**Kick-off: waterproof micro servo for small RC vehicles**

Builders of 1/18 crawlers need a micro servo for steering, and builders of larger trucks need one for differential locks and gear shifts. These vehicles wade, and a servo that lets water in is their most common return. We will make 50,000 a year. We cut our own gears; any new ones should use the cutters we hold, module 0.3 and coarser.

**Performance**
- Stall torque 0.314 N·m at 7.4 V, or 3.2 kg on a 10 mm horn.
- 706 degrees/s (60 degrees in 0.085 s), with 90 degrees of travel each way.
- Supply 4.8 to 7.4 V. Many trucks run at 6 V, and drivers there expect the same torque and speed.
- The motor may draw 9.6 W at stall.
- It holds 0.1 N·m for a minute, and a jammed wheel must not burn it out.
- IP67.

**Fit**
- The vehicle's tray has an opening of 23.5 x 13 mm and two screws 27.7 mm apart. The output axis lies 5.2 mm from the midpoint between them, toward the lead's end.
- Servos stand side by side, so no part may be wider than 13 mm. Overall length is 33 mm at most, with 18 mm below the tray's mounting face and 15 mm above it.
- Existing horns have 25 teeth, 5.9 mm across, and an M3 screw. They are pushed on by hand with up to 50 N.
- The lead is 180 mm long with the usual three-pin plug at 2.54 mm pitch. The command is a 50 Hz pulse.
- Mass 16 g at most, lead included.

**Cost**
The factory cost should stay under 6 dollars. The servo sells against unsealed ones, so the sealing has to be paid for by savings elsewhere.

## Design

Heights (z) are from the servo's underside.

**1. What the loads come to**

A 3.2 kg pull on a 10 mm horn is 31 N sideways, about 4 mm above the upper bearing. The last gear's working radius is 4.39 mm, so its teeth carry 0.314 / 0.00439 = 72 N. These two loads at stall size the output. Water decides the case, and the 13 mm width decides the gear train.

**2. Motor and ratio**

I choose a brushed 10 x 8 x 12 mm can motor. A coreless one would respond faster, but it costs more and the speed target doesn't need it. It is wound for 6 V and takes 1.6 A at stall, which is the 9.6 W allowed. Above 6 V the controller shortens its pulses and holds the mean at 6 V, so 6 V and 7.4 V trucks feel much the same.

The motor gives 2 mN·m at stall and 31,000 rpm. With a train efficiency of 0.61, the ratio must be 0.314 / (0.002 x 0.61) = 257.

- Three stages need 6.4:1 each. With a 7-tooth pinion at module 0.3, that is a 45-tooth wheel of 13.5 mm, wider than the whole servo may be.
- Four stages of 7:30, 7:31, 8:30 and 8:29 give 258:1 with wheels of 8.9 to 9.3 mm.

**3. Four stages on two axes**

A separate axis for each stage doesn't fit: inside 1.1 mm walls the room is 10.3 mm wide, so a 9 mm wheel can move only 0.6 mm off the centre line. The stages therefore zigzag between two axes 5.6 mm apart. The first and third gears run on a fixed 1 mm pin. The second runs loose on the output's own spindle. The motor stands upright, 5.4 mm beyond the pin; lying down, it would need a crown or bevel stage.

**4. Metal teeth**

Acetal gears are cheaper and lighter. At the last mesh, 72 N on a 3.05 mm face at module 0.3 is 79 MPa before any form factor, and acetal yields at about 65 MPa. So the train is metal:

- brass for the motor pinion, the whole first gear and the second wheel
- phosphor bronze for the second pinion and the whole third gear
- aluminium 7075-T6 for the output gear, which has the most metal in it

I estimate 360 MPa at the output gear's tooth roots at stall, against some 500 MPa yield for 7075-T6. The third pinion's bronze roots carry the same 72 N and, like fatigue in both, have still to be worked out.

A hob can't run out beside a larger wheel. Each compound gear is therefore a wheel pressed on a pinion whose own teeth, turned down, act as the spline.

**5. An output without ball bearings**

Two bronze bushes 7.5 mm apart carry the output, and they save the price of two ball bearings toward the cost aim. At stall, with the horn's pull in the worst direction for each, the upper one carries about 102 N, or 17 MPa over 6 mm by 1 mm of bore. The lower one carries about 41 N.

The spindle is hardened stainless steel, 1.38 mm at the journal. Its worst bending is at the output gear's face: 41 N x 3.65 mm / 0.258 mm³ = 580 MPa, under half of the 1,300 MPa or so at which hardened 420 yields. Fatigue at the press fit's edge isn't worked out yet. The second gear's push on the spindle eases this a little.

A 50 N push on the horn goes through the spindle's shoulder into the lower bush's floor: 50 / 0.545 mm² = 92 MPa on bronze. A pull goes from the gear's hub to the upper bush. End float is 0.1 mm.

**6. Stops that spare the potentiometer**

A steel pin in the output gear meets two shoulders in the top case, 95 degrees from neutral. Its flat head bears 64 N on 1.2 mm², or 54 MPa on the plastic, which breaks near 130 MPa; the blow of a full-speed run is still to be reckoned. It stands in a slot opposite the mesh, where the teeth never engage.

The potentiometer sits under the deck on the output axis. The spindle's D-shaped tail slides in its hollow shaft, so it measures the output directly and takes no side load.

**7. Keeping water out**

- **Case.** A tub with a lid saves one joint, but the deck between gears and motor then becomes a loose plate, and the gear centres depend on its fit. I take three pieces, with the deck moulded into the middle one.
- **Material.** PBT with 30% glass. Nylon swells in water, and half a per cent on 5.6 mm would open the centres by 0.03 mm, which such short teeth can hardly spare.
- **Joints.** An oval silicone cord, 0.95 mm high, is squeezed to 0.7 mm. The lips bottom on ledges, so screw torque doesn't set the squeeze.
- **Screws.** They lie inside the gaskets' loop, so each has an O-ring under its head.
- **Output.** A 6 x 1 mm O-ring stands still in the boss and is squeezed 17% on the anodised journal. The horn thread is blind.
- **Lead.** A rubber grommet is bonded on the ribbon and set with sealant in a vee notch, so the cover goes on after soldering.

**8. Board and wiring**

One 17.9 x 9.5 mm board lies under motor and potentiometer, on the motor's end cap and two ribs. Motor tags, potentiometer legs and the lead's three cores are soldered straight to it, with no loose wires inside. After 2 s of stall the controller holds the motor under 0.8 W.

**Making, at 50,000 a year**

- Case pieces: injection moulded, with 0.6 degrees of draft in the main rooms of the top and middle cases. The top case parts under its ears.
- Gaskets and grommet: compression moulded. The gasket's mould parts at half its height, away from the sealing faces.
- Wheels and pinions: turned from bar, broached, then hobbed with module 0.3 cutters.
- Output gear: one piece from bar, turned, tapped, slotted, broached, hobbed and anodised.
- Spindle: wire, hardened, then ground.
- Stop pin: cold headed, knurled, hardened and zinc plated.
- Bushes: turned.
- Board: two-layer FR4, with parts placed and reflowed.
- Bought: motor, potentiometer, gear pin, O-rings, stainless screws, and the lead with its plug.

**Assembly and service**

1. Lay the top case on its roof. Put in the O-ring, upper bush and gear pin.
2. Press stop pin and spindle into the output gear. Put it in greased, at neutral.
3. Stack the third, second and first gears.
4. Press the lower bush into the middle case, fit both gaskets, and lower it over spindle and pin.
5. Bond in the motor with its pinion, then the potentiometer.
6. Solder on the board, then the lead with its grommet.
7. Put sealant on the grommet and fit the bottom cover.
8. Drive the four screws, each with its O-ring, in diagonal pairs. Test travel, current and tightness.

For service, the same four screws free the top case, and as long as the bottom cover is held on, the gears lift out without disturbing solder or sealant. The output has to go back at the angle where it came off, so that its flat finds the potentiometer's.

**Check against the brief**

| Target | Verdict |
|---|---|
| 0.314 N·m | To be tested: 2 mN·m x 258 x 0.61 = 0.315, with no margin if efficiency is lower; a shortfall calls for a motor with more torque per watt |
| 706 degrees/s | To be tested: 31,000 rpm / 258 = 721 degrees/s before running friction; drag above 0.314 x (1 - 706 / 721) = 0.0065 N·m misses it and calls for a motor that is faster at the same stall torque and watts, since a faster winding alone would cost one or the other |
| 90 degrees each way | Met; stops at 95 |
| 4.8 to 7.4 V, same from 6 V | To be tested; on 6 V the lead drops 1.6 A x 0.077 Ω = 0.12 V at stall, which costs 2% of torque and calls for thicker cores; at 4.8 V torque and speed fall by about a fifth |
| 9.6 W | Met: 6 V x 1.6 A |
| 0.1 N·m for a minute | To be tested: about 1 W into a 3.6 g motor, some 36 K on average, and more in the winding. If the controller reads the hold as a stall, 0.8 W gives only 0.09 N·m and gear friction must hold the rest. It can, since friction takes from a lift but helps a hold: with none at all, 2 mN·m x √(0.8 / 9.6) x 258 = 0.15 N·m |
| Jammed wheel | To be tested with the controller's program |
| IP67 | To be tested |
| Tray | Met: 22.95 mm over the grommet in 23.5, 12.5 mm wide in 13; screws and axis as given. It goes in tilted, lead end first |
| Room | Met: 29.8 mm long of 33, 15.9 mm below the face of 18, 13.1 mm above of 15 |
| Horn, 50 N push | Met: 25 teeth, 5.9 mm, M3; the push makes 92 MPa on the lower bush's floor, where hard bronze yields above 300, and returns to the ears through the case screws, about 19 N on each of the two nearest, under 2 MPa on the plastic thread |
| Lead, plug and command | Met for 180 mm and three pins at 2.54 mm; reading the 50 Hz pulse is to be tested |
| 16 g | Met: 14.0 g |
| Module 0.3 cutters | Met: all eight gears are module 0.3 |
| 6 dollars | Not costed, so parts and labour have to be priced; plain bushes, the brushed motor and existing cutters serve it |

Weak spots still open:

- The last gear's flanks see an estimated 1,060 MPa at stall, so repeated hard stalls will flatten them a little. Third pinion and output gear need harder metals or a wider face before release.
- Holding a load is a matter of minutes, not hours, because the sealed case sheds heat slowly; how many is to be measured.
- The top case's end wall is only about 0.6 mm thick where the stop pin sweeps past. Moulded samples have to show that it fills and stays tight.

design.py (build123d, millimetres) builds the pieces and their assembly, and ends with product, the parts list, where each made piece names the folder of its shop programs. Its other words: bodies: what moves as one, the first standing still; joins: how the copies of a body hold; joints: a tree, each at 0 in the pose drawn; stops: copies that meet at the end of a range; couples: gears, screws, belts and cables; cables: drawn only; order: each copy with the way it comes from, and how far; show: about six seconds of the product at work; yearly: how many are made in a year; spec: the ratings, loads, sizes and flows of such a product; drives: what moves each axis; tools: tool points with their payload. Part 1 of 2:

FILE: design.py
"""Waterproof micro servo: a brushed motor, four metal spur stages and a potentiometer in a sealed three-piece case."""

from collections import namedtuple
from math import acos, cos, degrees, pi, radians, sin, tan

from build123d import *


# Case. Its pieces share one origin, the middle of the underside; the output and the lead are at +x.
LENGTH, WIDTH, HEIGHT, CORNER_R = 22.5, 12.5, 24.0, 1.5
DRAFT, ROOF_DRAFT = 0.6, 1.0
LOWER_SEAM, UPPER_SEAM, SEAM = 4.4, 14.4, 0.3
COVER_TOP, MIDDLE_Z = LOWER_SEAM - SEAM / 2, LOWER_SEAM + SEAM / 2
MIDDLE_TOP, TOP_Z = UPPER_SEAM - SEAM / 2, UPPER_SEAM + SEAM / 2
MIDDLE_H = MIDDLE_TOP - MIDDLE_Z
FLOOR, COVER_WALL, MIDDLE_WALL, TOP_WALL, INSIDE_R = 0.9, 1.1, 1.4, 1.1, 0.3
SKIRT, LIP_PLAY, COVER_LEDGE = 0.6, 0.05, 3.55  # the lips bottom on the ledges and so set the gaskets' squeeze
LIP_INSET = SKIRT + LIP_PLAY
DECK_Z, DECK_TOP, THICK_DECK_Z = 14.7, 15.5, 14.3  # thicker under the output
GASKET_W, GASKET_H, GLAND_H = 0.45, 0.95, 0.7  # an upright oval cord that fits round a lip, squeezed 26%
RIM_H, RIM_LAND, RIM_SLOPE = GLAND_H - SEAM, 0.1, 25  # the covers' rims keep the cord in
BREAK, LEAD_IN = 0.1, 0.3

# Axes
OUTPUT_X, CENTRES, MOTOR_CENTRES = 5.2, 5.6, 5.4
PIN_X = OUTPUT_X - CENTRES
MOTOR_X = PIN_X - MOTOR_CENTRES
TRAVEL, OVERTRAVEL = 90, 5  # commanded each way from neutral, and from there to the hard stop
STOP_ANGLE = TRAVEL + OVERTRAVEL
VOLTS, STALL_NM = 7.4, 0.314
MOTOR_VOLTS, STALL_AMPS = 6.0, 1.6

# Top case
EAR_Z, EAR_T, EAR_SPAN, EAR_W, EAR_R, EAR_ROOT_R = 15.9, 2.3, 29.8, 12.3, 2.0, 0.3
EAR_PITCH, EAR_HOLE, EAR_MOUTH = 27.7, 3.9, 3.4
MARK_D, MARK_DEPTH, MARK_PITCH = 1.9, 0.1, (26.1, 9.0)  # ejector marks
SHOULDER_HIGH, SHOULDER_LOW, STEP_X, STEP_RUN = 22.2, 21.6, 0.0, 0.6
FIELD_R, FIELD_END, FIELD_CORNER = 5.4, -10.1, 1.3
BOSS_R, BOSS_TOP, BOSS_DRAFT, LOBE_D = 4.6, 25.0, 10, 3.1
GUSSET_W, GUSSET_R, GUSSET_H = 1.0, 4.9, 0.8
LABEL, LABEL_X, LABEL_R, LABEL_DEPTH = (6.2, 8.8), -5.5, 0.6, 0.1  # the recess for the label
EDGE_R, SMALL_EDGE_R = 0.45, 0.25
CEILING, ROOF_T = 21.0, 1.0
SWEEP_R, WHEEL_ROOM_R, STOP_Z, STOP_BACK_X = 5.44, 4.64, 18.8, 2.5
BUSH_WALL, PIN_BOSS_R = 0.9, 1.3

# Bottom cover
RECESS, RECESS_R, RECESS_DEPTH, COVER_EDGE_R = (3.6, 3.5), 2.2, 0.8, 0.2
DIMPLE_D, DIMPLE_DEPTH, PIP_D, PIP_H = 2.2, 0.2, 0.9, 0.1
REST_WALL, REST_TOP = 0.7, 1.8  # round the recesses; they keep the board on its seats
CHANNEL_X, CHANNEL_Z = 5.6, 0.65  # room for the lead under the board

# Case screws: thread-forming, with an O-ring under each head
SCREW_INSET = 1.55
SCREW_PITCH = (LENGTH - 2 * SCREW_INSET, WIDTH - 2 * SCREW_INSET)
HEAD_D, HEAD_H, HEAD_RIM, HEAD_SEAT_Z, HEAD_BORE = 2.4, 0.85, 0.35, 1.1, 2.5
CROSS, CROSS_DEPTH = (1.5, 0.35), 0.6
SCREW_D, SCREW_L, SCREW_LEAD, THREAD_L = 1.2, 18.0, 0.4, 4.0
SCREW_HOLE, PILOT_D, PILOT_TOP, SCREW_BOSS_R = 1.3, 1.0, 20.0, 1.35
SCREW_RING, SCREW_GLAND_D, SCREW_GLAND_H = (1.1, 0.4), 1.8, 0.55

# Grommet and lead
NOTCH_X, NOSE_TOP, NOSE_X, GROMMET_ROOT_W, GROMMET_NOSE_W, NOSE_TAPER = 9.0, 2.7, 11.7, 5.1, 4.4, 0.35
SQUEEZE, FLARE = 0.1, 20  # above the nose the notch opens in a vee, which leads the grommet in and wedges its head
FLANGE_T, FLANGE_W, FLANGE_Z, WING_Z, HOOK_TOP = 0.65, 6.4, 0.45, 1.3, 4.3
CORE_D = 1.2
CORE_WEB, GLUE_GAP = 0.6, 0.02
PLUG, PLUG_PITCH = (14.0, 7.9, 2.6), 2.54  # JR three-pin servo plug

# Motor: M10 flat can with a plastic end cap
MOTOR_D, MOTOR_FLATS, MOTOR_L, MOTOR_EDGE_R = 10.0, 8.0, 12.0, 0.3
MOTOR_BOSS_D, MOTOR_BOSS_H, MOTOR_SHAFT_D, MOTOR_SHAFT_L = 4.0, 0.6, 1.0, 2.2
TAG, TAG_PITCH, TAG_HOLE, TAG_L = (0.9, 0.3), 6.6, 1.2, 1.3
END_CAP_T, END_CAP_PROUD, CAN_WALL = 1.0, 0.4, 0.4
AIR_GAP, ROTOR_Z, COMMUTATOR_D, ARMATURE_D, ARMATURE_Z, ARMATURE_L = 0.2, 0.3, 1.8, 6.4, 3.0, 7.2
MOTOR_Z = DECK_Z - MOTOR_L

# Potentiometer: its shaft is hollow and takes no load
POT_D, POT_FLATS, POT_H, POT_TOP, POT_SHAFT_D, POT_SHAFT_L = 9.4, 8.0, 3.0, 13.0, 2.2, 2.4
LEG, LEG_PITCH, LEG_AT, LEG_HOLE = (0.6, 0.3), 1.6, (4.5, -3.3), 0.9
SEAT_Z, BOND_LINE, SEAT_WALL, MOTOR_ROOM = 11.9, 0.06, 0.85, 0.15  # motor and potentiometer are bonded into keyed pockets

# Board: it lies on the motor's end cap and on two ribs of the middle case
BOARD_X, BOARD_W, BOARD_T, BOARD_CORNER = (-9.7, 8.2), 9.5, 0.8, 2.4
BOARD_Z = MOTOR_Z - BOARD_T
RIB_X, RIB_Y, RIB_T = 7.7, 4.2, 0.6
LEAD_PAD_X, LEAD_END_X = 6.7, 5.9
LEAD_Z = BOARD_Z - CORE_D / 2

# Gears: module 0.3 throughout; 7:30, 7:31, 8:30 and 8:29, in all 258:1, greased
MODULE, PRESSURE_ANGLE = 0.3, 20
Teeth = namedtuple("Teeth", "count shift tip_d")
MOTOR_PINION = PINION_1 = Teeth(7, 0.6, 2.94)
PINION_2, PINION_3 = Teeth(8, 0.6, 3.26), Teeth(8, 0.55, 3.24)
WHEEL_1, WHEEL_2, WHEEL_3, OUTPUT_WHEEL = Teeth(30, -1.05, 8.91), Teeth(31, -0.91, 9.33), Teeth(30, -0.91, 9.05), Teeth(29, -0.38, 9.07)
BACKLASH = 0.01  # off each gear's teeth
FACE_1, FACE_2, FACE_3, FACE_4, WHEEL_GAP, FOOT, END_FLOAT = 0.5, 0.7, 1.5, 3.05, 0.2, 0.05, 0.1
WHEEL_1_Z = DECK_TOP + WHEEL_GAP - FOOT
WHEEL_2_Z = WHEEL_1_Z + FACE_1 + WHEEL_GAP
WHEEL_3_Z = WHEEL_2_Z + FACE_2 + WHEEL_GAP
OUTPUT_Z = WHEEL_3_Z + FACE_3 + WHEEL_GAP
BUSH_Z = OUTPUT_Z + FACE_4 + WHEEL_GAP
SMALL_BORE, LARGE_BORE, KEY_DEPTH, PRESS, LIGHT_PRESS = 2.3, 2.6, 0.15, 0.02, 0.01  # each wheel is splined on its pinion's turned-down teeth
PIN_D, PIN_L, PIN_TOP, PIN_SOCKET_Z, RUNNING_PLAY = 1.0, 10.0, 23.9, 13.7, 0.02
SPINDLE_BORE = 1.4
CLOSURE = 0.02  # a pinion's bore is broached so much larger, since it closes as its wheel is pressed on
MOTOR_PINION_L, MOTOR_PINION_BORE = 1.5, MOTOR_SHAFT_D - LIGHT_PRESS
Pinion = namedtuple("Pinion", "teeth z top seat_top seat_d bore")
GEAR_1 = Pinion(PINION_1, DECK_TOP, WHEEL_3_Z - FOOT, WHEEL_1_Z + FACE_1, SMALL_BORE + PRESS, PIN_D + RUNNING_PLAY + CLOSURE)
GEAR_2 = Pinion(PINION_2, WHEEL_2_Z - FOOT, OUTPUT_Z - FOOT, WHEEL_2_Z + FACE_2, LARGE_BORE + PRESS, SPINDLE_BORE + CLOSURE)
GEAR_3 = Pinion(PINION_3, GEAR_1.top, BUSH_Z - END_FLOAT, WHEEL_3_Z + FACE_3, LARGE_BORE + PRESS, PIN_D + RUNNING_PLAY + CLOSURE)

# Output: 25T servo spline, 5.9 across, with an M3 horn thread
SPLINE_TEETH, SPLINE_D, SPLINE_ROOT_D, SPLINE_LAND = 25, 5.9, 5.3, 0.2
SPLINE_Z, SPLINE_TOP, SPLINE_CHAMFER = 25.1, 29.0, 0.45
HORN_THREAD, HORN_THREAD_L, TAP_DRILL, TAP_DRILL_L, HORN_SINK_D, DRILL_POINT = 3.0, 4.5, 2.5, 5.3, 3.9, 118
RELIEF_D, RELIEF_W, HUB_D = 5.2, 0.5, 7.3
# Its journal runs in the upper bush and in an O-ring that stands still in the case, squeezed 17%
BUSH_BORE, BUSH_D, BUSH_H, BUSH_GRIP, JOURNAL_D = 6.0, 8.0, 1.2, 0.06, 5.97
OUTPUT_RING, SEAL_D, SEAL_H, LIP_BORE = (6.0, 1.0), 7.63, 1.2, 6.2
SEAL_Z = BUSH_Z + BUSH_H
# Its spindle carries the second gear, runs in the lower bush and stands on that bush's floor; the tail turns the potentiometer
SOCKET_L, KEY_L, KEY_FLAT, CHIP_ROOM = 2.7, 1.1, 0.55, 0.2
TAIL_D, TAIL_Z, TAIL_FLAT, TAIL_FLAT_L = 1.0, 11.0, 0.25, 2.3
CUP_D, CUP_Z, CUP_FLOOR_Z, CUP_NECK_D, CUP_HOLE, CUP_GRIP, CUP_BOSS_D, LEDGE_BORE = 3.5, 13.7, 14.3, 2.0, 1.1, 0.03, 5.2, 2.5
# Its stop pin has a knurled shank and a flat-sided head, keyed in a slot where the teeth never mesh
SLOT_W, LUG_H, LUG_SEAT, LUG_REACH, STOP_PIN_D, STOP_PIN_L, STOP_PIN_Z = 1.5, 1.9, 3.7, 5.2, 1.2, 2.0, 0.95
LUG_W = SLOT_W - RUNNING_PLAY

ON_FLOOR = (Align.CENTER, Align.CENTER, Align.MIN)
HANGING = (Align.CENTER, Align.CENTER, Align.MAX)
OUTWARD = (Align.MIN, Align.CENTER, Align.MIN)


def level(z, x=0.0):
    return Plane(origin=(x, 0, z))


def case_outline(inset=0.0):
    with BuildSketch() as outline:
        RectangleRounded(LENGTH - 2 * inset, WIDTH - 2 * inset, CORNER_R - inset)
    return outline.sketch


def gasket_bed(z, way):
    """The hollow inside a rim, from the face at z upward (way 1) or downward (-1)."""
    with BuildPart() as bed:
        with BuildSketch(level(z)):
            add(case_outline(RIM_LAND))
        extrude(amount=way * RIM_H, taper=RIM_SLOPE)
    return bed.part


def corner_posts(radius):
    """The four corners, each out to this radius round its screw."""
    with BuildSketch() as posts:
        with GridLocations(LENGTH, WIDTH, 2, 2):
            RectangleRounded(2 * (SCREW_INSET + radius), 2 * (SCREW_INSET + radius), radius)
    return posts.sketch


def drafted_room(wall, boss_r, mouth, top):
    """A room that narrows from its mouth upward, between screw bosses that thicken."""
    with BuildPart() as room:
        with BuildSketch(level(mouth)):
            Rectangle(LENGTH - 2 * wall, WIDTH - 2 * wall)
        extrude(amount=top - mouth, taper=DRAFT)
        fillet(room.edges().group_by(Axis.Z)[-1], INSIDE_R)
        with BuildSketch(Plane(origin=(0, 0, top), z_dir=(0, 0, -1), x_dir=(1, 0, 0))):
            add(corner_posts(boss_r + (top - mouth) * tan(radians(DRAFT))))
        extrude(amount=top - mouth, taper=DRAFT, mode=Mode.SUBTRACT)
    return room.part


def cored_room(plan, z, depth):
    """A room from this level up, or down if its depth is negative, with its corners and floor rounded."""
    with BuildPart() as room:
        with BuildSketch(level(z)):
            add(plan)
            offset(amount=-INSIDE_R - BREAK)
            offset(amount=INSIDE_R + BREAK)
        extrude(amount=depth)
        fillet(room.edges().group_by(Axis.Z)[-1 if depth > 0 else 0], INSIDE_R)
    return room.part


def flatted(diameter, flats):
    """A circle with two flats that face along x."""
    with BuildSketch() as outline:
        Circle(diameter / 2)
        Rectangle(flats, 2 * diameter, mode=Mode.INTERSECT)
    return outline.sketch


def d_outline(diameter, flat):
    """A circle with one flat, this far toward +x from its centre."""
    with BuildSketch() as outline:
        Circle(diameter / 2)
        with Locations((flat, 0)):
            Rectangle(diameter, diameter, align=(Align.MIN, Align.CENTER), mode=Mode.SUBTRACT)
    return outline.sketch


def motor_room():
    return flatted(MOTOR_D + 2 * MOTOR_ROOM, MOTOR_FLATS + 2 * MOTOR_ROOM)


def recess_outline(grow=0.0):
    with BuildSketch() as recesses:
        with GridLocations(LENGTH, WIDTH, 2, 2):
            RectangleRounded(2 * (RECESS[0] + grow), 2 * (RECESS[1] + grow), RECESS_R + grow)
    return recesses.sketch


def grommet_plan(grow=0.0, back=0.0):
    """A dovetail, which wedges the grommet's root against the edge of the floor."""
    root, nose = GROMMET_ROOT_W / 2 + grow, GROMMET_NOSE_W / 2 + grow
    with BuildSketch() as plan:
        Polygon((NOTCH_X - back, -root), (NOSE_X, -nose), (NOSE_X, nose), (NOTCH_X - back, root), align=None)
    return plan.sketch


def notch_flare(top, grow=0.0):
    with BuildPart() as flare:
        for z in (NOSE_TOP, top):
            with BuildSketch(level(z)):
                add(grommet_plan(grow + (z - NOSE_TOP) * tan(radians(FLARE))))
        loft()
    return flare.part


def flange_outline(grow=0.0):
    """Seen along the lead: a foot under it, and two wings that hook behind the end wall."""
    half = [(GROMMET_NOSE_W / 2 + grow, FLANGE_Z), (GROMMET_ROOT_W / 2 + grow, WING_Z), (FLANGE_W / 2 + grow, WING_Z), (FLANGE_W / 2 + grow, HOOK_TOP)]
    with BuildSketch() as outline:
        Polygon(*half, *[(-y, z) for y, z in reversed(half)], align=None)
    return outline.sketch


def ribbon_outline(grow=0.0):
    with BuildSketch() as outline:
        with Locations((0, LEAD_Z)):
            Rectangle(2 * CORE_D, CORE_WEB + 2 * grow)
            with GridLocations(CORE_D, 0, 3, 1):
                Circle(CORE_D / 2 + grow)
    return outline.sketch


def root_d(teeth):
    return MODULE * (teeth.count - 2.5 + 2 * teeth.shift)


def half_tooth(teeth, r, thinning=BACKLASH):
    """Half the angle that a tooth takes up at this radius."""
    angle, pitch_r = radians(PRESSURE_ANGLE), MODULE * teeth.count / 2
    thickness, slope = MODULE * (pi / 2 + 2 * teeth.shift * tan(angle)) - thinning, acos(min(pitch_r * cos(angle) / r, 1))
    return thickness / (2 * pitch_r) + tan(angle) - angle - tan(slope) + slope


def toothed_outline(teeth):
    """Involute teeth, the first on +x."""
    base_r, root_r, tip_r = MODULE * teeth.count / 2 * cos(radians(PRESSURE_ANGLE)), root_d(teeth) / 2, teeth.tip_d / 2
    foot_r, step = max(base_r, root_r), 2 * pi / teeth.count

    def flank(r, tooth, side):
        at = tooth * step + side * half_tooth(teeth, r)
        return r * cos(at), r * sin(at)

    with BuildLine() as tooth:
        for side in (-1, 1):
            ThreePointArc([flank(r, 0, side) for r in (foot_r, (foot_r + tip_r) / 2, tip_r)])
            if foot_r > root_r:
                Line(flank(root_r, 0, side), flank(foot_r, 0, side))
        RadiusArc(flank(tip_r, 0, -1), flank(tip_r, 0, 1), -tip_r)
        RadiusArc(flank(root_r, 0, 1), flank(root_r, 1, -1), -root_r)
    with BuildSketch() as outline:
        make_face([edge.rotate(Axis.Z, degrees(k * step)) for k in range(teeth.count) for edge in tooth.edges()])
    return outline.sketch


def top_case_skin():
    with BuildPart() as ears:
        with BuildSketch(level(EAR_Z)):
            RectangleRounded(EAR_SPAN, EAR_W, EAR_R)
        extrude(amount=EAR_T, taper=ROOF_DRAFT)
        fillet(ears.edges().group_by(Axis.Z)[-1], SMALL_EDGE_R)
        with BuildSketch(level(EAR_Z)):
            with GridLocations(EAR_PITCH, 0, 2, 1):
                Circle(EAR_HOLE / 2)
            with GridLocations(EAR_SPAN, 0, 2, 1):
                Rectangle(EAR_SPAN - EAR_PITCH, EAR_MOUTH)
        extrude(amount=EAR_T, mode=Mode.SUBTRACT)
    with BuildPart() as field:
        with BuildSketch(level(CEILING)):
            with BuildLine():
                FilletPolyline((OUTPUT_X, FIELD_R), (FIELD_END, FIELD_R), (FIELD_END, -FIELD_R), (OUTPUT_X, -FIELD_R), radius=FIELD_CORNER)
                ThreePointArc((OUTPUT_X, -FIELD_R), (OUTPUT_X + FIELD_R, 0), (OUTPUT_X, FIELD_R))
            make_face()
        extrude(amount=HEIGHT - CEILING, dir=(0, 0, 1), taper=DRAFT)
        fillet(field.edges().group_by(Axis.Z)[-1], EDGE_R)
    with BuildPart() as boss:
        with Locations(level(HEIGHT, OUTPUT_X)):
            Cone(BOSS_R, BOSS_R - (BOSS_TOP - HEIGHT) * tan(radians(BOSS_DRAFT)), BOSS_TOP - HEIGHT, align=ON_FLOOR)
        with BuildSketch(level(HEIGHT, PIN_X + CENTRES / 2)):
            SlotCenterToCenter(CENTRES, LOBE_D)
        extrude(amount=BOSS_TOP - HEIGHT, taper=BOSS_DRAFT)
        fillet(boss.edges().filter_by(lambda e: HEIGHT + BREAK < e.center().Z < BOSS_TOP - BREAK and PIN_X + LEAD_IN < e.center().X < OUTPUT_X), EDGE_R)
        fillet(boss.edges().group_by(Axis.Z)[-1], SMALL_EDGE_R)
        for x, y in ((0, -1), (1, 0), (0, 1)):
            with BuildSketch(Plane(origin=(OUTPUT_X, 0, HEIGHT), x_dir=(x, y, 0), z_dir=(y, -x, 0))):
                Polygon((SEAL_D / 2, 0), (GUSSET_R, 0), (BOSS_R - BREAK, GUSSET_H), (SEAL_D / 2, GUSSET_H), align=None)
            extrude(amount=GUSSET_W / 2, both=True)
    with BuildPart() as skin:
        with BuildSketch(level(EAR_Z)):
            add(case_outline())
        extrude(amount=SHOULDER_HIGH - EAR_Z, taper=ROOF_DRAFT)
        with BuildSketch(Plane.XZ):
            Polygon((STEP_X, SHOULDER_HIGH), (STEP_X + STEP_RUN, SHOULDER_LOW), (LENGTH, SHOULDER_LOW), (LENGTH, SHOULDER_HIGH), align=None)
        extrude(amount=WIDTH, both=True, mode=Mode.SUBTRACT)
        rim = skin.edges().filter_by_position(Axis.Z, SHOULDER_LOW - 0.01, HEIGHT)
        fillet([e for e in rim if abs(e.center().Y) > FIELD_R or abs(e.center().X) > FIELD_R], EDGE_R)
        with BuildSketch(level(TOP_Z)):
            add(case_outline())
        extrude(amount=EAR_Z - TOP_Z)
        add([ears.part, field.part, boss.part])
        ear_tops = skin.edges().filter_by(Plane.XY).filter_by_position(Axis.Z, EAR_Z + EAR_T - 0.01, EAR_Z + EAR_T + 0.01)
        fillet(ear_tops.filter_by_position(Axis.X, -LENGTH / 2, LENGTH / 2), EAR_ROOT_R)
        with BuildSketch(level(HEIGHT, LABEL_X)):
            RectangleRounded(*LABEL, LABEL_R)
        extrude(amount=-LABEL_DEPTH, mode=Mode.SUBTRACT)
    return skin.part


def make_top_case():
    with BuildPart() as case:
        add(top_case_skin())
        with BuildSketch(level(EAR_Z)):
            with GridLocations(*MARK_PITCH, 2, 2):
                Circle(MARK_D / 2)
        extrude(amount=MARK_DEPTH, mode=Mode.SUBTRACT)
        # Rim, skirt and gear room
        add(gasket_bed(TOP_Z, 1), mode=Mode.SUBTRACT)
        with BuildSketch(level(TOP_Z)):
            add(case_outline(SKIRT))
        extrude(amount=DECK_TOP - TOP_Z, mode=Mode.SUBTRACT)
        add(drafted_room(TOP_WALL, CORNER_R, DECK_TOP, CEILING), mode=Mode.SUBTRACT)
        with BuildSketch(level(DECK_TOP, OUTPUT_X)):
            Circle(SWEEP_R)
        extrude(amount=CEILING - DECK_TOP, taper=DRAFT, mode=Mode.SUBTRACT)
        # The roof is cored out round the bosses of bush and pin
        with BuildSketch(mode=Mode.PRIVATE) as hollow:
            with Locations((FIELD_END + ROOF_T, 0)):
                Rectangle(STOP_BACK_X - FIELD_END - ROOF_T, 2 * (FIELD_R - ROOF_T), align=(Align.MIN, Align.CENTER))
            add(corner_posts(CORNER_R + BREAK), mode=Mode.SUBTRACT)
        with BuildSketch(level(CEILING)):
            add(hollow.sketch)
        extrude(amount=BUSH_Z - CEILING, mode=Mode.SUBTRACT)
        with BuildSketch(mode=Mode.PRIVATE) as roof:
            add(hollow.sketch)
            with Locations((OUTPUT_X, 0)):
                Circle(BUSH_D / 2 + BUSH_WALL, mode=Mode.SUBTRACT)
            with Locations((PIN_X + CENTRES / 2, 0)):
                SlotCenterToCenter(CENTRES, 2 * PIN_BOSS_R, mode=Mode.SUBTRACT)
        add(cored_room(roof.sketch, BUSH_Z, HEIGHT - ROOF_T - BUSH_Z), mode=Mode.SUBTRACT)
        # Two shoulders that the stop pin's flats meet squarely
        with BuildSketch(level(STOP_Z)):
            with Locations((STOP_BACK_X, 0)):
                Rectangle(OUTPUT_X - STOP_BACK_X, WIDTH - 2 * SKIRT, align=(Align.MIN, Align.CENTER))
            for side in (1, -1):
                with Locations(Location((OUTPUT_X, 0), side * STOP_ANGLE)), Locations((0, side * (LUG_W - WIDTH) / 2)):
                    Rectangle(WIDTH, WIDTH, align=(Align.MIN, Align.CENTER), mode=Mode.SUBTRACT)
        extrude(amount=CEILING - STOP_Z)
        with BuildSketch(level(STOP_Z, OUTPUT_X)):
            Circle(WHEEL_ROOM_R)
        extrude(amount=BUSH_Z - STOP_Z, mode=Mode.SUBTRACT)
        # Pin socket and bush seat, each with a lead-in; above the bush the O-ring's gland, closed by a lip
        pin_r, seat_r = (PIN_D - LIGHT_PRESS) / 2, (BUSH_D - BUSH_GRIP) / 2
        with Locations((PIN_X, 0, BUSH_Z)):
            Cylinder(pin_r, PIN_TOP - BUSH_Z, align=ON_FLOOR, mode=Mode.SUBTRACT)
            Cone(pin_r + BREAK, pin_r, LEAD_IN, align=ON_FLOOR, mode=Mode.SUBTRACT)
        with Locations((OUTPUT_X, 0, BUSH_Z)):
            Cylinder(seat_r, BUSH_H, align=ON_FLOOR, mode=Mode.SUBTRACT)
            Cone(seat_r + BREAK, seat_r, LEAD_IN, align=ON_FLOOR, mode=Mode.SUBTRACT)
            Cylinder(SEAL_D / 2, BUSH_H + SEAL_H, align=ON_FLOOR, mode=Mode.SUBTRACT)
            Cylinder(LIP_BORE / 2, BOSS_TOP - BUSH_Z, align=ON_FLOOR, mode=Mode.SUBTRACT)
        # Pilot holes
        with Locations(level(DECK_TOP)), GridLocations(*SCREW_PITCH, 2, 2):
            Cylinder(PILOT_D / 2, PILOT_TOP - DECK_TOP, align=ON_FLOOR, mode=Mode.SUBTRACT)
            Cone(SCREW_HOLE / 2, PILOT_D / 2, LEAD_IN, align=ON_FLOOR, mode=Mode.SUBTRACT)
    return case.part


def middle_case_skin():
    with BuildPart() as skin:
        # At each end a lip runs all round, outside the screws: it carries the gasket and locates a cover
        with BuildSketch(level(COVER_LEDGE)):
            add(case_outline(LIP_INSET))
        extrude(amount=DECK_TOP - COVER_LEDGE)
        chamfer(skin.edges().group_by(Axis.Z)[0] + skin.edges().group_by(Axis.Z)[-1], FOOT)
        with BuildSketch(level(MIDDLE_Z)):
            add(case_outline())
        extrude(amount=MIDDLE_H, taper=DRAFT)
    return skin.part


def make_middle_case():
    with BuildPart() as case:
        add(middle_case_skin())
        # Room, with two ribs that the board lies on; the motor's way narrows into its keyed pocket
        add(drafted_room(MIDDLE_WALL, SCREW_BOSS_R, COVER_LEDGE, SEAT_Z), mode=Mode.SUBTRACT)
        with BuildSketch(level(COVER_LEDGE, MOTOR_X)):
            add(motor_room())
        extrude(amount=DECK_Z - COVER_LEDGE, taper=DRAFT, mode=Mode.SUBTRACT)
        rib_w = WIDTH / 2 - MIDDLE_WALL + 2 * BREAK - RIB_Y
        for z, length in ((MOTOR_Z, RIB_T), (COVER_LEDGE, 2 * RIB_T)):
            with BuildSketch(level(z, RIB_X)):
                with GridLocations(0, 2 * RIB_Y + rib_w, 1, 2):
                    Rectangle(length, rib_w, align=(Align.MIN, Align.CENTER))
            extrude(amount=SEAT_Z - z, taper=-DRAFT)
        # The potentiometer's keyed pocket; cored out between the two
        mouth = SEAT_Z - INSIDE_R
        with BuildSketch(level(mouth, OUTPUT_X)):
            add(flatted(POT_D + 2 * BOND_LINE, POT_FLATS + 2 * BOND_LINE))
        extrude(amount=THICK_DECK_Z - mouth, taper=DRAFT, mode=Mode.SUBTRACT)
        with BuildSketch(mode=Mode.PRIVATE) as between:
            with Locations((PIN_X, 0)):
                Rectangle(MOTOR_CENTRES, WIDTH - 2 * MIDDLE_WALL - LEAD_IN)
                Rectangle(MOTOR_CENTRES, 2 * PIN_BOSS_R, mode=Mode.SUBTRACT)
            for x, diameter, flats in ((MOTOR_X, MOTOR_D, MOTOR_FLATS), (OUTPUT_X, POT_D, POT_FLATS)):
                with Locations((x, 0)):
                    add(flatted(diameter + 2 * SEAT_WALL, flats + 2 * SEAT_WALL), mode=Mode.SUBTRACT)
        add(cored_room(between.sketch, mouth, DECK_Z - mouth), mode=Mode.SUBTRACT)
        # The deck centres the motor and the gear pin; in its boss the lower bush, which is knurled, stands on a ledge
        with Locations((MOTOR_X, 0, DECK_Z)):
            Cylinder(MOTOR_BOSS_D / 2, DECK_TOP - DECK_Z, align=ON_FLOOR, mode=Mode.SUBTRACT)
        with Locations((PIN_X, 0, DECK_TOP)):
            Cylinder(PIN_D / 2, DECK_TOP - PIN_SOCKET_Z, align=HANGING, mode=Mode.SUBTRACT)
            Cone(PIN_D / 2, PIN_D / 2 + 1.5 * BREAK, LEAD_IN, align=HANGING, mode=Mode.SUBTRACT)
        seat_r = (CUP_D - CUP_GRIP) / 2
        with Locations((OUTPUT_X, 0, DECK_TOP)):
            Cylinder(CUP_BOSS_D / 2, DECK_TOP - POT_TOP, align=HANGING)
            Cylinder(LEDGE_BORE / 2, DECK_TOP - POT_TOP, align=HANGING, mode=Mode.SUBTRACT)
            Cylinder(seat_r, DECK_TOP - CUP_Z, align=HANGING, mode=Mode.SUBTRACT)
            Cone(seat_r, seat_r + BREAK, LEAD_IN, align=HANGING, mode=Mode.SUBTRACT)
        # Screw holes, cored from both ends
        with Locations(level(COVER_LEDGE)), GridLocations(*SCREW_PITCH, 2, 2):
            Cylinder(SCREW_HOLE / 2, DECK_TOP - COVER_LEDGE, align=ON_FLOOR, mode=Mode.SUBTRACT)
    return case.part


def bottom_cover_skin():
    with BuildPart() as skin:
        with BuildSketch(level(COVER_TOP)):
            add(case_outline())
        extrude(amount=-COVER_TOP, taper=DRAFT)
        with BuildSketch():
            add(recess_outline())
        extrude(amount=RECESS_DEPTH, mode=Mode.SUBTRACT)
        fillet(skin.edges().group_by(Axis.Z)[0], COVER_EDGE_R)
        with BuildSketch():
            add(grommet_plan())
        extrude(amount=NOSE_TOP, mode=Mode.SUBTRACT)
        Cylinder(DIMPLE_D / 2, DIMPLE_DEPTH, align=ON_FLOOR, mode=Mode.SUBTRACT)
        with Locations((0, 0, DIMPLE_DEPTH)):
            Cylinder(PIP_D / 2, PIP_H, align=HANGING)
        with Locations(level(RECESS_DEPTH)), GridLocations(*SCREW_PITCH, 2, 2):
            Cylinder(HEAD_BORE / 2, HEAD_SEAT_Z - RECESS_DEPTH, align=ON_FLOOR, mode=Mode.SUBTRACT)
        with Locations(level(HEAD_SEAT_Z)), GridLocations(*SCREW_PITCH, 2, 2):
            Cylinder(SCREW_GLAND_D / 2, SCREW_GLAND_H, align=ON_FLOOR, mode=Mode.SUBTRACT)
    return skin.part


def make_bottom_cover():
    with BuildPart() as cover:
        add(bottom_cover_skin())
        # Rim, skirt, room with a relief for the motor, and four rests under the board
        add(gasket_bed(COVER_TOP, -1), mode=Mode.SUBTRACT)
        with BuildSketch(level(COVER_LEDGE)):
            add(case_outline(SKIRT))
        extrude(amount=COVER_TOP - COVER_LEDGE, mode=Mode.SUBTRACT)
        with BuildSketch(level(REST_TOP)):
            Rectangle(LENGTH - 2 * COVER_WALL, WIDTH - 2 * COVER_WALL)
            add(corner_posts(SCREW_BOSS_R), mode=Mode.SUBTRACT)
            with Locations((NOTCH_X, 0)):
                Rectangle(LENGTH, WIDTH, align=(Align.MIN, Align.CENTER), mode=Mode.SUBTRACT)
        extrude(amount=COVER_LEDGE - REST_TOP, mode=Mode.SUBTRACT)
        with BuildSketch(level(MOTOR_Z, MOTOR_X)):
            add(motor_room())
        extrude(amount=COVER_LEDGE - MOTOR_Z, mode=Mode.SUBTRACT)
        with BuildSketch(mode=Mode.PRIVATE) as well:
            Rectangle(LENGTH - 2 * COVER_WALL, WIDTH - 2 * COVER_WALL)
            add(recess_outline(REST_WALL), mode=Mode.SUBTRACT)
        add(cored_room(well.sketch, REST_TOP, FLOOR - REST_TOP), mode=Mode.SUBTRACT)
        # The notch is open to the joint, so that the cover goes on over the lead; behind it a pocket for the grommet's flange and a channel for the lead
        add(notch_flare(COVER_TOP), mode=Mode.SUBTRACT)
        with BuildSketch(Plane.YZ.offset(NOTCH_X)):
            add(flange_outline(FOOT))
        extrude(amount=-FLANGE_T - FOOT, mode=Mode.SUBTRACT)
        with BuildSketch(level(CHANNEL_Z, CHANNEL_X)):
            Rectangle(NOTCH_X - CHANNEL_X, 3 * CORE_D + LEAD_IN, align=(Align.MIN, Align.CENTER))
        extrude(amount=REST_TOP - CHANNEL_Z, mode=Mode.SUBTRACT)
        with BuildSketch():
            with GridLocations(*SCREW_PITCH, 2, 2):
                Circle(SCREW_HOLE / 2)
        extrude(amount=COVER_LEDGE, mode=Mode.SUBTRACT)
    return cover.part


def make_gasket():
    inset = LIP_INSET - GASKET_W / 2
    with BuildPart() as gasket:
        with BuildSketch(Plane.YZ):
            with Locations((WIDTH / 2 - inset, 0)):
                Ellipse(GASKET_W / 2, GASKET_H / 2)
        sweep(path=case_outline(inset).wire())
    return gasket.part


def make_grommet():
    """It is bonded on the lead, which seals the cores and takes their pull, and set in the notch with sealant."""
    with BuildPart() as head:
        # The head fills the vee up to the gasket; the middle case's lip presses it home, level with the gasket's bed
        bed, groove = COVER_TOP - RIM_H + SQUEEZE, COVER_LEDGE + SQUEEZE
        end, skirt, lip = (LENGTH / 2 - inset for inset in (FOOT, LIP_INSET, MIDDLE_WALL))
        with BuildSketch(Plane.XZ):
            Polygon((NOTCH_X, NOSE_TOP), (end, NOSE_TOP), (end, bed), (skirt, bed), (skirt, groove), (lip, groove), (lip, HOOK_TOP), (NOTCH_X, HOOK_TOP), align=None)
        extrude(amount=WIDTH, both=True)
        add(notch_flare(HOOK_TOP, SQUEEZE), mode=Mode.INTERSECT)
    with BuildPart() as grommet:
        with BuildSketch(level(FOOT)):
            add(grommet_plan(SQUEEZE, SQUEEZE))
        extrude(amount=NOSE_TOP - FOOT)
        chamfer(grommet.faces().sort_by(Axis.X)[-1].edges(), NOSE_TAPER)
        chamfer(grommet.faces().sort_by(Axis.X)[0].edges().sort_by(Axis.Z)[0], 2 * SQUEEZE)
        add(head.part)
        with BuildSketch(Plane.YZ.offset(NOTCH_X)):
            add(flange_outline())
        extrude(amount=-FLANGE_T)
        with BuildSketch(Plane.YZ):
            add(ribbon_outline(GLUE_GAP))
        extrude(amount=NOSE_X, mode=Mode.SUBTRACT)
    return grommet.part


def turned(profile):
    """The solid that a half section of (radius, z) corners sweeps about z."""
    with BuildPart() as blank:
        with BuildSketch(Plane.XZ):
            Polygon(*profile, align=None)
        revolve(axis=Axis.Z)
    return blank.part


def wheel(teeth, face, bore):
    with BuildPart() as gear:
        with BuildSketch():
            add(toothed_outline(teeth))
            Circle(bore / 2, mode=Mode.SUBTRACT)
        extrude(amount=face)
    return gear.part


def splined_bore(gear, steps=2):
    """Points along each groove of the hole that takes a pinion's seat: round and tight on the lands, with a key in each gap."""
    land_r, step = (gear.seat_d - PRESS) / 2, 2 * pi / gear.teeth.count
    key_r = land_r - KEY_DEPTH
    at_key, at_land = (half_tooth(gear.teeth, r, -BACKLASH) for r in (key_r, land_r))
    groove = ((key_r, -at_key), *((land_r, at_land * (2 * k / steps - 1)) for k in range(steps + 1)), (key_r, at_key))
    return [[(r * cos(k * step + a), r * sin(k * step + a)) for r, a in groove] for k in range(gear.teeth.count)]


def splined_wheel(teeth, face, gear):
    grooves = splined_bore(gear)
    with BuildPart() as part:
        add(wheel(teeth, face, gear.seat_d - PRESS - 2 * KEY_DEPTH))
        with BuildSketch():
            with BuildLine():
                for groove, following in zip(grooves, grooves[1:] + grooves[:1]):
                    ThreePointArc(groove[1:-1])
                    Polyline(*groove[-2:], *following[:2])
            make_face()
        extrude(amount=face, mode=Mode.SUBTRACT)
    return part.part


def pinion(gear):
    """Teeth from end to end, turned down at the foot to the seat that the wheel is pressed on."""
    seat_r, seat_l, length = gear.seat_d / 2, gear.seat_top - gear.z, gear.top - gear.z
    with BuildPart() as part:
        add(wheel(gear.teeth, length, gear.bore))
        with BuildSketch(Plane.XZ):
            Polygon((seat_r - FOOT, 0), (gear.teeth.tip_d, 0), (gear.teeth.tip_d, seat_l), (seat_r, seat_l), (seat_r, FOOT), align=None)
        revolve(axis=Axis.Z, mode=Mode.SUBTRACT)
    return part.part


def make_motor_pinion():
    return wheel(MOTOR_PINION, MOTOR_PINION_L, MOTOR_PINION_BORE)


def make_first_wheel():
    return splined_wheel(WHEEL_1, FACE_1, GEAR_1)


def make_second_wheel():
    return splined_wheel(WHEEL_2, FACE_2, GEAR_2)


def make_third_wheel():
    return splined_wheel(WHEEL_3, FACE_3, GEAR_3)


def make_first_pinion():
    return pinion(GEAR_1)


def make_second_pinion():
    return pinion(GEAR_2)


def make_third_pinion():
    return pinion(GEAR_3)


def output_profile():
    """(radius, z) from the top down: spline, journal, thrust hub, wheel."""
    spline_r, journal_r, hub_r, tip_r = SPLINE_D / 2, JOURNAL_D / 2, HUB_D / 2, OUTPUT_WHEEL.tip_d / 2
    top, relief, hub = (z - OUTPUT_Z for z in (SPLINE_TOP, SPLINE_Z - RELIEF_W, BUSH_Z - END_FLOAT))
    return [(spline_r - SPLINE_CHAMFER, top), (spline_r, top - SPLINE_CHAMFER), (spline_r, relief), (journal_r, relief - 2 * BREAK), (journal_r, hub),
            (hub_r, hub), (hub_r, FACE_4), (tip_r, FACE_4), (tip_r, 0)]


def spline_outline():
    """Corners of the 25T serration: vee grooves between narrow lands."""
    step, half_land = 2 * pi / SPLINE_TEETH, SPLINE_LAND / SPLINE_D
    tooth = ((SPLINE_D / 2, -half_land), (SPLINE_D / 2, half_land), (SPLINE_ROOT_D / 2, step / 2))
    return [(r * cos(k * step + a), r * sin(k * step + a)) for k in range(SPLINE_TEETH) for r, a in tooth]


def drilled(diameter, depth):
    """A hole along +z, with the drill's point."""
    r = diameter / 2
    return turned([(0, 0), (r, 0), (r, depth), (0, depth + r / tan(radians(DRILL_POINT / 2)))])


def make_output_gear():
    top, spline_z = SPLINE_TOP - OUTPUT_Z, SPLINE_Z - OUTPUT_Z
    with BuildPart() as gear:
        add(turned([(0, top), *output_profile(), (0, 0)]))
        with BuildSketch():
            Circle(OUTPUT_WHEEL.tip_d)
            add(toothed_outline(OUTPUT_WHEEL), mode=Mode.SUBTRACT)
        extrude(amount=FACE_4, mode=Mode.SUBTRACT)
        # The spline's broach runs out into a relief above the O-ring
        with BuildSketch(level(spline_z)):
            Circle(SPLINE_D)
            Polygon(*spline_outline(), align=None, mode=Mode.SUBTRACT)
        extrude(amount=top - spline_z, mode=Mode.SUBTRACT)
        with BuildSketch(level(spline_z)):
            Circle(SPLINE_D)
            Circle(RELIEF_D / 2, mode=Mode.SUBTRACT)
        extrude(amount=-RELIEF_W, mode=Mode.SUBTRACT)
        # Blind horn thread
        with Locations(Location((0, 0, top), (180, 0, 0))):
            add(drilled(TAP_DRILL, TAP_DRILL_L), mode=Mode.SUBTRACT)
            Cylinder(HORN_THREAD / 2, HORN_THREAD_L, align=ON_FLOOR, mode=Mode.SUBTRACT)
            Cone(HORN_SINK_D / 2, 0, HORN_SINK_D / 2, align=ON_FLOOR, mode=Mode.SUBTRACT)
        # Socket for the spindle, which a flat clocks
        add(drilled(2 * KEY_FLAT, SOCKET_L + CHIP_ROOM), mode=Mode.SUBTRACT)
        Cone(SPINDLE_BORE / 2 + BREAK, 0, SPINDLE_BORE / 2 + BREAK, align=ON_FLOOR, mode=Mode.SUBTRACT)
        Cylinder(SPINDLE_BORE / 2, SOCKET_L - KEY_L, align=ON_FLOOR, mode=Mode.SUBTRACT)
        with BuildSketch():
            add(d_outline(SPINDLE_BORE, KEY_FLAT))
        extrude(amount=SOCKET_L, mode=Mode.SUBTRACT)
        # Slot and hole for the stop pin
        with Locations((LUG_SEAT, 0, 0)):
            Box(LUG_REACH, SLOT_W, FACE_4, align=OUTWARD, mode=Mode.SUBTRACT)
        with Locations(Location((LUG_SEAT, 0, STOP_PIN_Z), (0, -90, 0))):
            add(drilled(STOP_PIN_D, STOP_PIN_L + BREAK), mode=Mode.SUBTRACT)
    return gear.part


def spindle_profile():
    """(radius, z) from the tail up: tail, thrust shoulder, journal, seat."""
    tail_r, journal_r, seat_r = TAIL_D / 2, (SPINDLE_BORE - RUNNING_PLAY) / 2, (SPINDLE_BORE + PRESS) / 2
    shoulder, seat, top = (z - TAIL_Z for z in (CUP_FLOOR_Z, OUTPUT_Z, OUTPUT_Z + SOCKET_L))
    return [(tail_r - 2 * BREAK, 0), (tail_r, LEAD_IN), (tail_r, shoulder), (journal_r, shoulder), (journal_r, seat), (seat_r, seat + BREAK),
            (seat_r, top - 2 * BREAK), (seat_r - FOOT, top)]


def make_spindle():
    top = spindle_profile()[-1][1]
    with BuildPart() as spindle:
        add(turned([(0, 0), *spindle_profile(), (0, top)]))
        for flat, z, length in ((TAIL_FLAT, 0, TAIL_FLAT_L), (KEY_FLAT, top - KEY_L - BREAK, KEY_L + BREAK)):
            with Locations((flat, 0, z)):
                Box(SPINDLE_BORE, 2 * SPINDLE_BORE, length, align=OUTWARD, mode=Mode.SUBTRACT)
    return spindle.part


def make_stop_pin():
    """Its origin is under the head."""
    with BuildPart() as pin:
        Cylinder((STOP_PIN_D + PRESS) / 2, STOP_PIN_L, align=HANGING)
        chamfer(pin.edges().sort_by(Axis.Z)[0], BREAK)
        Box(LUG_H, LUG_W, LUG_REACH - LUG_SEAT, align=ON_FLOOR)
    return pin.part


def make_upper_bush():
    with BuildPart() as bush:
        with BuildSketch():
            Circle(BUSH_D / 2)
            Circle(BUSH_BORE / 2, mode=Mode.SUBTRACT)
        extrude(amount=BUSH_H)
        chamfer(bush.edges().group_by(Axis.Z)[0].sort_by(SortBy.RADIUS)[0], 2 * BREAK)
    return bush.part


def cup_profile():
    """(radius, z) from the top down: the neck that the second gear stands on, then the body."""
    neck_r, body_r, top, step = CUP_NECK_D / 2, CUP_D / 2, GEAR_2.z - CUP_Z, DECK_TOP - CUP_Z
    return [(neck_r, top), (neck_r, step), (body_r, step), (body_r, 0)]


def make_lower_bush():
    top = GEAR_2.z - CUP_Z
    with BuildPart() as bush:
        add(turned([(CUP_HOLE / 2, top), *cup_profile(), (CUP_HOLE / 2, 0)]))
        with Locations((0, 0, top)):
            Cylinder(SPINDLE_BORE / 2, GEAR_2.z - CUP_FLOOR_Z, align=HANGING, mode=Mode.SUBTRACT)
            Cone(0, SPINDLE_BORE / 2 + BREAK, SPINDLE_BORE / 2 + BREAK, align=HANGING, mode=Mode.SUBTRACT)
    return bush.part


TAG_HOLES = [(MOTOR_X, side * TAG_PITCH / 2) for side in (1, -1)]
LEG_HOLES = [(LEG_AT[0] + k * LEG_PITCH, LEG_AT[1]) for k in (1, 0, -1)]


def board_outline():
    (back, front), side = BOARD_X, BOARD_W / 2
    return [(back, BOARD_CORNER - side), (back + BOARD_CORNER, -side), (front, -side), (front, side), (back + BOARD_CORNER, side), (back, side - BOARD_CORNER)]


def make_board():
    with BuildPart() as board:
        with BuildSketch():
            Polygon(*board_outline(), align=None)
            with Locations(*TAG_HOLES):
                Circle(TAG_HOLE / 2, mode=Mode.SUBTRACT)
            with Locations(*LEG_HOLES):
                Circle(LEG_HOLE / 2, mode=Mode.SUBTRACT)
        extrude(amount=BOARD_T)
    return board.part


# Bought parts

def end_cap_outline():
    return flatted(MOTOR_D - 2 * CAN_WALL, MOTOR_FLATS - 2 * CAN_WALL)


def make_motor():
    with BuildPart() as motor:
        with BuildSketch(level(END_CAP_PROUD)):
            add(flatted(MOTOR_D, MOTOR_FLATS))
        extrude(amount=MOTOR_L - END_CAP_PROUD)
        fillet(motor.edges().group_by(Axis.Z)[-1], MOTOR_EDGE_R)
        with Locations((0, 0, MOTOR_L)):
            Cylinder(MOTOR_BOSS_D / 2, MOTOR_BOSS_H, align=ON_FLOOR)
        with BuildSketch():
            add(end_cap_outline())
        extrude(amount=END_CAP_T, mode=Mode.SUBTRACT)
        Cylinder(ARMATURE_D / 2 + AIR_GAP, MOTOR_L - END_CAP_T, align=ON_FLOOR, mode=Mode.SUBTRACT)
        Cylinder((MOTOR_SHAFT_D + RUNNING_PLAY) / 2, MOTOR_L + MOTOR_BOSS_H, align=ON_FLOOR, mode=Mode.SUBTRACT)
    return motor.part


def make_motor_end_cap():
    """It stands proud of the can, and so keeps the steel off the board."""
    with BuildPart() as cap:
        with BuildSketch():
            add(end_cap_outline())
        extrude(amount=END_CAP_T)
        with GridLocations(0, TAG_PITCH, 1, 2):
            Box(*TAG, TAG_L, align=HANGING)
        with Locations((0, 0, ROTOR_Z)):
            Cylinder((MOTOR_SHAFT_D + RUNNING_PLAY) / 2, END_CAP_T, align=ON_FLOOR, mode=Mode.SUBTRACT)
    return cap.part


def dowel(diameter, length):
    with BuildPart() as pin:
        Cylinder(diameter / 2, length, align=ON_FLOOR)
        chamfer(pin.edges().filter_by(GeomType.CIRCLE), BREAK)
    return pin.part


def make_motor_rotor():
    with BuildPart() as rotor:
        add(dowel(MOTOR_SHAFT_D, MOTOR_L - ROTOR_Z + MOTOR_SHAFT_L))
        with Locations((0, 0, END_CAP_T)):
            Cylinder(COMMUTATOR_D / 2, ARMATURE_Z, align=ON_FLOOR)
        with BuildSketch(level(ARMATURE_Z)):
            Circle(ARMATURE_D / 2)
            with PolarLocations(ARMATURE_D / 2, 3):
                Rectangle(ARMATURE_D / 2, MOTOR_SHAFT_D, mode=Mode.SUBTRACT)
        extrude(amount=ARMATURE_L)
    return rotor.part


def make_gear_pin():
    return dowel(PIN_D, PIN_L)

def make_potentiometer():
    """Its origin is on the face that lies against the deck's boss."""
    with BuildPart() as pot:
        with BuildSketch():
            add(flatted(POT_D, POT_FLATS))
        extrude(amount=-POT_H)
        chamfer(pot.edges().group_by(Axis.Z)[-1], LEAD_IN)
        with Locations(*[(x - OUTPUT_X, y, -POT_H) for x, y in LEG_HOLES]):
            Box(*LEG, POT_TOP - POT_H - MOTOR_Z + TAG_L, align=HANGING)
        Cylinder((POT_SHAFT_D + 2 * RUNNING_PLAY) / 2, POT_SHAFT_L, align=HANGING, mode=Mode.SUBTRACT)
        Cylinder(SPINDLE_BORE / 2, POT_H, align=HANGING, mode=Mode.SUBTRACT)
    return pot.part


def make_potentiometer_shaft():
    """The spindle's tail slides in its D-shaped hole, which fits one way only and is open to view from below."""
    with BuildPart() as shaft:
        Cylinder(POT_SHAFT_D / 2, POT_SHAFT_L, align=HANGING)
        with BuildSketch():
            add(d_outline(TAIL_D, TAIL_FLAT))
        extrude(amount=-POT_SHAFT_L, mode=Mode.SUBTRACT)
        Cone(0, TAIL_D / 2 + LEAD_IN, TAIL_D / 2 + LEAD_IN, align=HANGING, mode=Mode.SUBTRACT)
    return shaft.part


def make_lead_end():
    """The ribbon from its pads to the grommet's nose."""
    with BuildPart() as lead:
        with BuildSketch(Plane.YZ.offset(LEAD_END_X)):
            add(ribbon_outline())
        extrude(amount=NOSE_X - LEAD_END_X)
    return lead.part


def o_ring(bore, cord):
    with BuildPart() as ring:
        Torus((bore + cord) / 2, cord / 2)
    return ring.part


def make_output_o_ring():
    return o_ring(*OUTPUT_RING)


def make_screw_o_ring():
    return o_ring(*SCREW_RING)


def make_case_screw():
    with BuildPart() as screw:
        with BuildSketch(Plane.XZ):
            with BuildLine():
                Polyline((0, HEAD_H), (0, 0), (HEAD_D / 2, 0), (HEAD_D / 2, HEAD_RIM))
                TangentArc((0, HEAD_H), (HEAD_D / 2, HEAD_RIM), tangent=(1, 0))
            make_face()
        revolve(axis=Axis.Z)
        Cylinder(SCREW_D / 2, SCREW_L, align=HANGING)
        chamfer(screw.edges().sort_by(Axis.Z)[0], LEAD_IN)
        with Locations((0, 0, HEAD_H)):
            for turn in (0, 90):
                Box(*CROSS, CROSS_DEPTH, rotation=(0, 0, turn), align=HANGING, mode=Mode.SUBTRACT)
    return screw.part


def make_plug():
    """The lead enters at x = 0; the three sockets open toward +x."""
    length, width, height = PLUG
    with BuildPart() as plug:
        Box(*PLUG, align=OUTWARD)
        chamfer(plug.edges().filter_by(Axis.X).group_by(Axis.Z)[-1], EDGE_R)
        with Locations((length, 0, height / 2)), GridLocations(0, PLUG_PITCH, 1, 3):
            Box(length, PIN_D, PIN_D, mode=Mode.SUBTRACT)
        with Locations((length / 2, 0, height)), GridLocations(0, PLUG_PITCH, 1, 3):
            Box(PLUG_PITCH, CORE_D, 2 * LEAD_IN, mode=Mode.SUBTRACT)
    return plug.part


# Each stretch: length, turn to the left, and at its end the height, twist and pitch of the cores.
BEND_R, COIL_R, PLUG_BEND_R = 4.4, 8.7, 4.0
LEAD_OUT, COIL_ARC, COIL_STEPS, COIL_RISE, PLUG_ARC = 65, 44, 20, 0.16, 45
LEAD_WAY = [(NOSE_X - LEAD_PAD_X, 0, LEAD_Z, 0, CORE_D),
            (BEND_R * radians(LEAD_OUT), LEAD_OUT, 1.5 * CORE_D, -60, CORE_D),
            (15.5, 0, CORE_D / 2, 0, CORE_D),
            *[(COIL_R * radians(COIL_ARC), COIL_ARC, CORE_D / 2 + k * COIL_RISE, 0, CORE_D) for k in range(1, COIL_STEPS + 1)],
            *[(8, 0, PLUG[1] / 2, twist, CORE_D) for twist in (45, 90)],
            *[(PLUG_BEND_R * radians(PLUG_ARC), PLUG_ARC, PLUG[1] / 2, 90, pitch) for pitch in (1.5, 2.1, PLUG_PITCH)]]


def core_path(k):
    """Points and directions along core k (-1, 0 or 1) from its pad to its contact."""
    at, heading, way = Vector(LEAD_PAD_X, 0, 0), 0, [["case", [LEAD_PAD_X, k * CORE_D, LEAD_Z], [1, 0, 0]]]
    for length, turn, z, twist, pitch in LEAD_WAY:
        chord = 2 * length / radians(turn) * sin(radians(turn / 2)) if turn else length
        at += Vector(chord, 0, 0).rotate(Axis.Z, heading + turn / 2)
        heading += turn
        aside = Vector(0, k * pitch, 0).rotate(Axis.X, twist).rotate(Axis.Z, heading)
        way.append(["case", list(at + aside + Vector(0, 0, z)), list(Vector(1, 0, 0).rotate(Axis.Z, heading))])
    return way


# How far each gear is turned, so that its teeth mesh with the output at neutral
TURN_3 = 0
TURN_2 = (180 / WHEEL_3.count - TURN_3) * WHEEL_3.count / PINION_2.count
TURN_1 = -TURN_2 * WHEEL_2.count / PINION_1.count
MOTOR_TURN = (180 / WHEEL_1.count - TURN_1) * WHEEL_1.count / MOTOR_PINION.count


if __name__ == "__main__":
    gasket, screw, screw_ring = make_gasket(), make_case_screw(), make_screw_o_ring()
    screw_spots = [spot.position for spot in GridLocations(*SCREW_PITCH, 2, 2)]
    assembly = Compound(children=[
        Location() * make_middle_case(),  # Middle case-1
        Location() * make_top_case(),  # Top case-1
        Location() * make_bottom_cover(),  # Bottom cover-1
        *[Location((0, 0, z)) * gasket for z in (MIDDLE_Z - GLAND_H / 2, MIDDLE_TOP + GLAND_H / 2)],  # Gasket
        Location() * make_grommet(),  # Grommet-1
        *[Location((at.X, at.Y, HEAD_SEAT_Z), (180, 0, 0)) * screw for at in screw_spots],  # Case screw
        *[Location((at.X, at.Y, HEAD_SEAT_Z + SCREW_GLAND_H / 2)) * screw_ring for at in screw_spots],  # Screw O-ring
        Location((0, 0, BOARD_Z)) * make_board(),  # Board-1
        Location((MOTOR_X, 0, MOTOR_Z)) * make_motor(),  # Motor-1
        Location((MOTOR_X, 0, MOTOR_Z)) * make_motor_end_cap(),  # Motor end cap-1
        Location((MOTOR_X, 0, MOTOR_Z + ROTOR_Z)) * make_motor_rotor(),  # Motor rotor-1
        Location((MOTOR_X, 0, DECK_Z + MOTOR_SHAFT_L - MOTOR_PINION_L), MOTOR_TURN) * make_motor_pinion(),  # Motor pinion-1
        Location((OUTPUT_X, 0, POT_TOP)) * make_potentiometer(),  # Potentiometer-1
        Location((OUTPUT_X, 0, POT_TOP)) * make_potentiometer_shaft(),  # Potentiometer shaft-1
        Location((PIN_X, 0, PIN_TOP - PIN_L)) * make_gear_pin(),  # Gear pin-1
        Location((PIN_X, 0, WHEEL_1_Z), TURN_1) * make_first_wheel(),  # First wheel-1
        Location((PIN_X, 0, GEAR_1.z), TURN_1) * make_first_pinion(),  # First pinion-1
        Location((OUTPUT_X, 0, WHEEL_2_Z), TURN_2) * make_second_wheel(),  # Second wheel-1
        Location((OUTPUT_X, 0, GEAR_2.z), TURN_2) * make_second_pinion(),  # Second pinion-1
        Location((PIN_X, 0, WHEEL_3_Z), TURN_3) * make_third_wheel(),  # Third wheel-1
        Location((PIN_X, 0, GEAR_3.z), TURN_3) * make_third_pinion(),  # Third pinion-1
        Location((OUTPUT_X, 0, OUTPUT_Z)) * make_output_gear(),  # Output gear-1
        Location((OUTPUT_X, 0, TAIL_Z)) * make_spindle(),  # Spindle-1
        Location((OUTPUT_X + LUG_SEAT, 0, OUTPUT_Z + STOP_PIN_Z), (0, 90, 0)) * make_stop_pin(),  # Stop pin-1
        Location((OUTPUT_X, 0, BUSH_Z)) * make_upper_bush(),  # Upper bush-1
        Location((OUTPUT_X, 0, CUP_Z)) * make_lower_bush(),  # Lower bush-1
        Location((OUTPUT_X, 0, SEAL_Z + SEAL_H / 2)) * make_output_o_ring(),  # Output O-ring-1
        Location() * make_lead_end(),  # Lead end-1
        Location(Vector(core_path(0)[-1][1]) - Vector(0, PLUG[2] / 2, 0), (-90, 0, 0)) * make_plug(),  # Plug-1
    ])

UP, DOWN = [0, 0, 1], [0, 0, -1]
CASE = {"material": "PBT-GF30", "finish": "#1830a8 plastic"}  # it doesn't swell in water, so the gear centres hold
BRASS = {"material": "brass C360", "finish": "brass"}
BRONZE = {"material": "phosphor bronze", "finish": "bronze"}
MOTOR = "brushed DC motor M10 8 x 10 x 12, 6 V 1.6 A 2 mN m at stall, 31000 rpm"
POTENTIOMETER = "servo potentiometer 5k linear, 220 degrees, hollow shaft with a 1 mm D hole"
LEAD = "JR plug, 3 pins, 7.4 V 3 A, on its 180 mm lead of 28 AWG"


def hinge(name, body, x, z, **more):
    return {"name": name, "type": "hinge", "on": "case", "moves": body, "at": [x, 0, z], "axis": UP, **more}


def put(copies, way, travel):
    return {"put": copies, "from": way, "travel": travel}


def compound_gear(name):
    return {"group": f"{name.lower()} gear", "steps": [{"put": [f"{name} pinion-1"]}, put([f"{name} wheel-1"], DOWN, 3)]}


product = {
    "name": "Waterproof micro servo",
    "yearly": 50000,
    "pieces": {
        "Top case": {"folder": "top_case", **CASE},
        "Middle case": {"folder": "middle_case", **CASE},
        "Bottom cover": {"folder": "bottom_cover", **CASE},
        "Gasket": {"folder": "gasket", "material": "silicone", "finish": "black rubber"},
        "Grommet": {"folder": "grommet", "material": "rubber NBR", "finish": "black rubber"},
        "Motor pinion": {"folder": "motor_pinion", **BRASS},
        "First wheel": {"folder": "first_wheel", **BRASS},
        "First pinion": {"folder": "first_pinion", **BRASS},
        "Second wheel": {"folder": "second_wheel", **BRASS},
        "Second pinion": {"folder": "second_pinion", **BRONZE},
        "Third wheel": {"folder": "third_wheel", **BRONZE},
        "Third pinion": {"folder": "third_pinion", **BRONZE},
        "Output gear": {"folder": "output_gear", "material": "aluminium 7075-T6", "finish": "aluminium"},
        "Spindle": {"folder": "spindle", "material": "stainless steel 420", "finish": "steel"},
        "Stop pin": {"folder": "stop_pin", "material": "bolt steel 23MnB4", "finish": "zinc steel"},
        "Upper bush": {"folder": "upper_bush", **BRONZE},
        "Lower bush": {"folder": "lower_bush", **BRONZE},
        "Board": {"folder": "board", "material": "FR4", "finish": "green"},
        "Motor": {"bought": MOTOR, "material": "steel", "finish": "zinc steel", "grams": 2.55},
        "Motor end cap": {"bought": MOTOR, "material": "PA6", "finish": "black plastic", "grams": 0.15},
        "Motor rotor": {"bought": MOTOR, "material": "steel", "finish": "steel", "grams": 0.9},
        "Potentiometer": {"bought": POTENTIOMETER, "material": "PBT-GF30", "finish": "black plastic", "grams": 0.45},
        "Potentiometer shaft": {"bought": POTENTIOMETER, "material": "acetal (POM)", "finish": "white plastic", "grams": 0.02},
        "Gear pin": {"bought": "hardened ground dowel pin ISO 8734 1 x 10", "material": "bearing steel 100Cr6", "finish": "steel", "grams": 0.06},
        "Output O-ring": {"bought": "ORING 6x1", "material": "rubber NBR"},
        "Screw O-ring": {"bought": "ORING 1.1x0.4", "material": "rubber NBR"},
        "Case screw": {"bought": "thread-forming pan head screw 1.2 x 18, cross recess PH00", "material": "stainless steel 304", "finish": "blackened steel", "grams": 0.18,
                       "threads": [{"male": True, "d": SCREW_D, "pitch": -SCREW_LEAD, "from": [0, 0, THREAD_L - SCREW_L], "to": [0, 0, -SCREW_L]}]},
        "Lead end": {"bought": LEAD, "material": "PVC", "finish": "black rubber", "grams": 0.05},
        "Plug": {"bought": LEAD, "material": "PA6", "finish": "black plastic", "grams": 1.95},
    },
    "bodies": {
        "case": ["Middle case-1"],
        "output": ["Output gear-1", "Spindle-1", "Stop pin-1", "Potentiometer shaft-1"],
        "third gear": ["Third wheel-1", "Third pinion-1"],
        "second gear": ["Second wheel-1", "Second pinion-1"],
        "first gear": ["First wheel-1", "First pinion-1"],
        "rotor": ["Motor rotor-1", "Motor pinion-1"],
    },
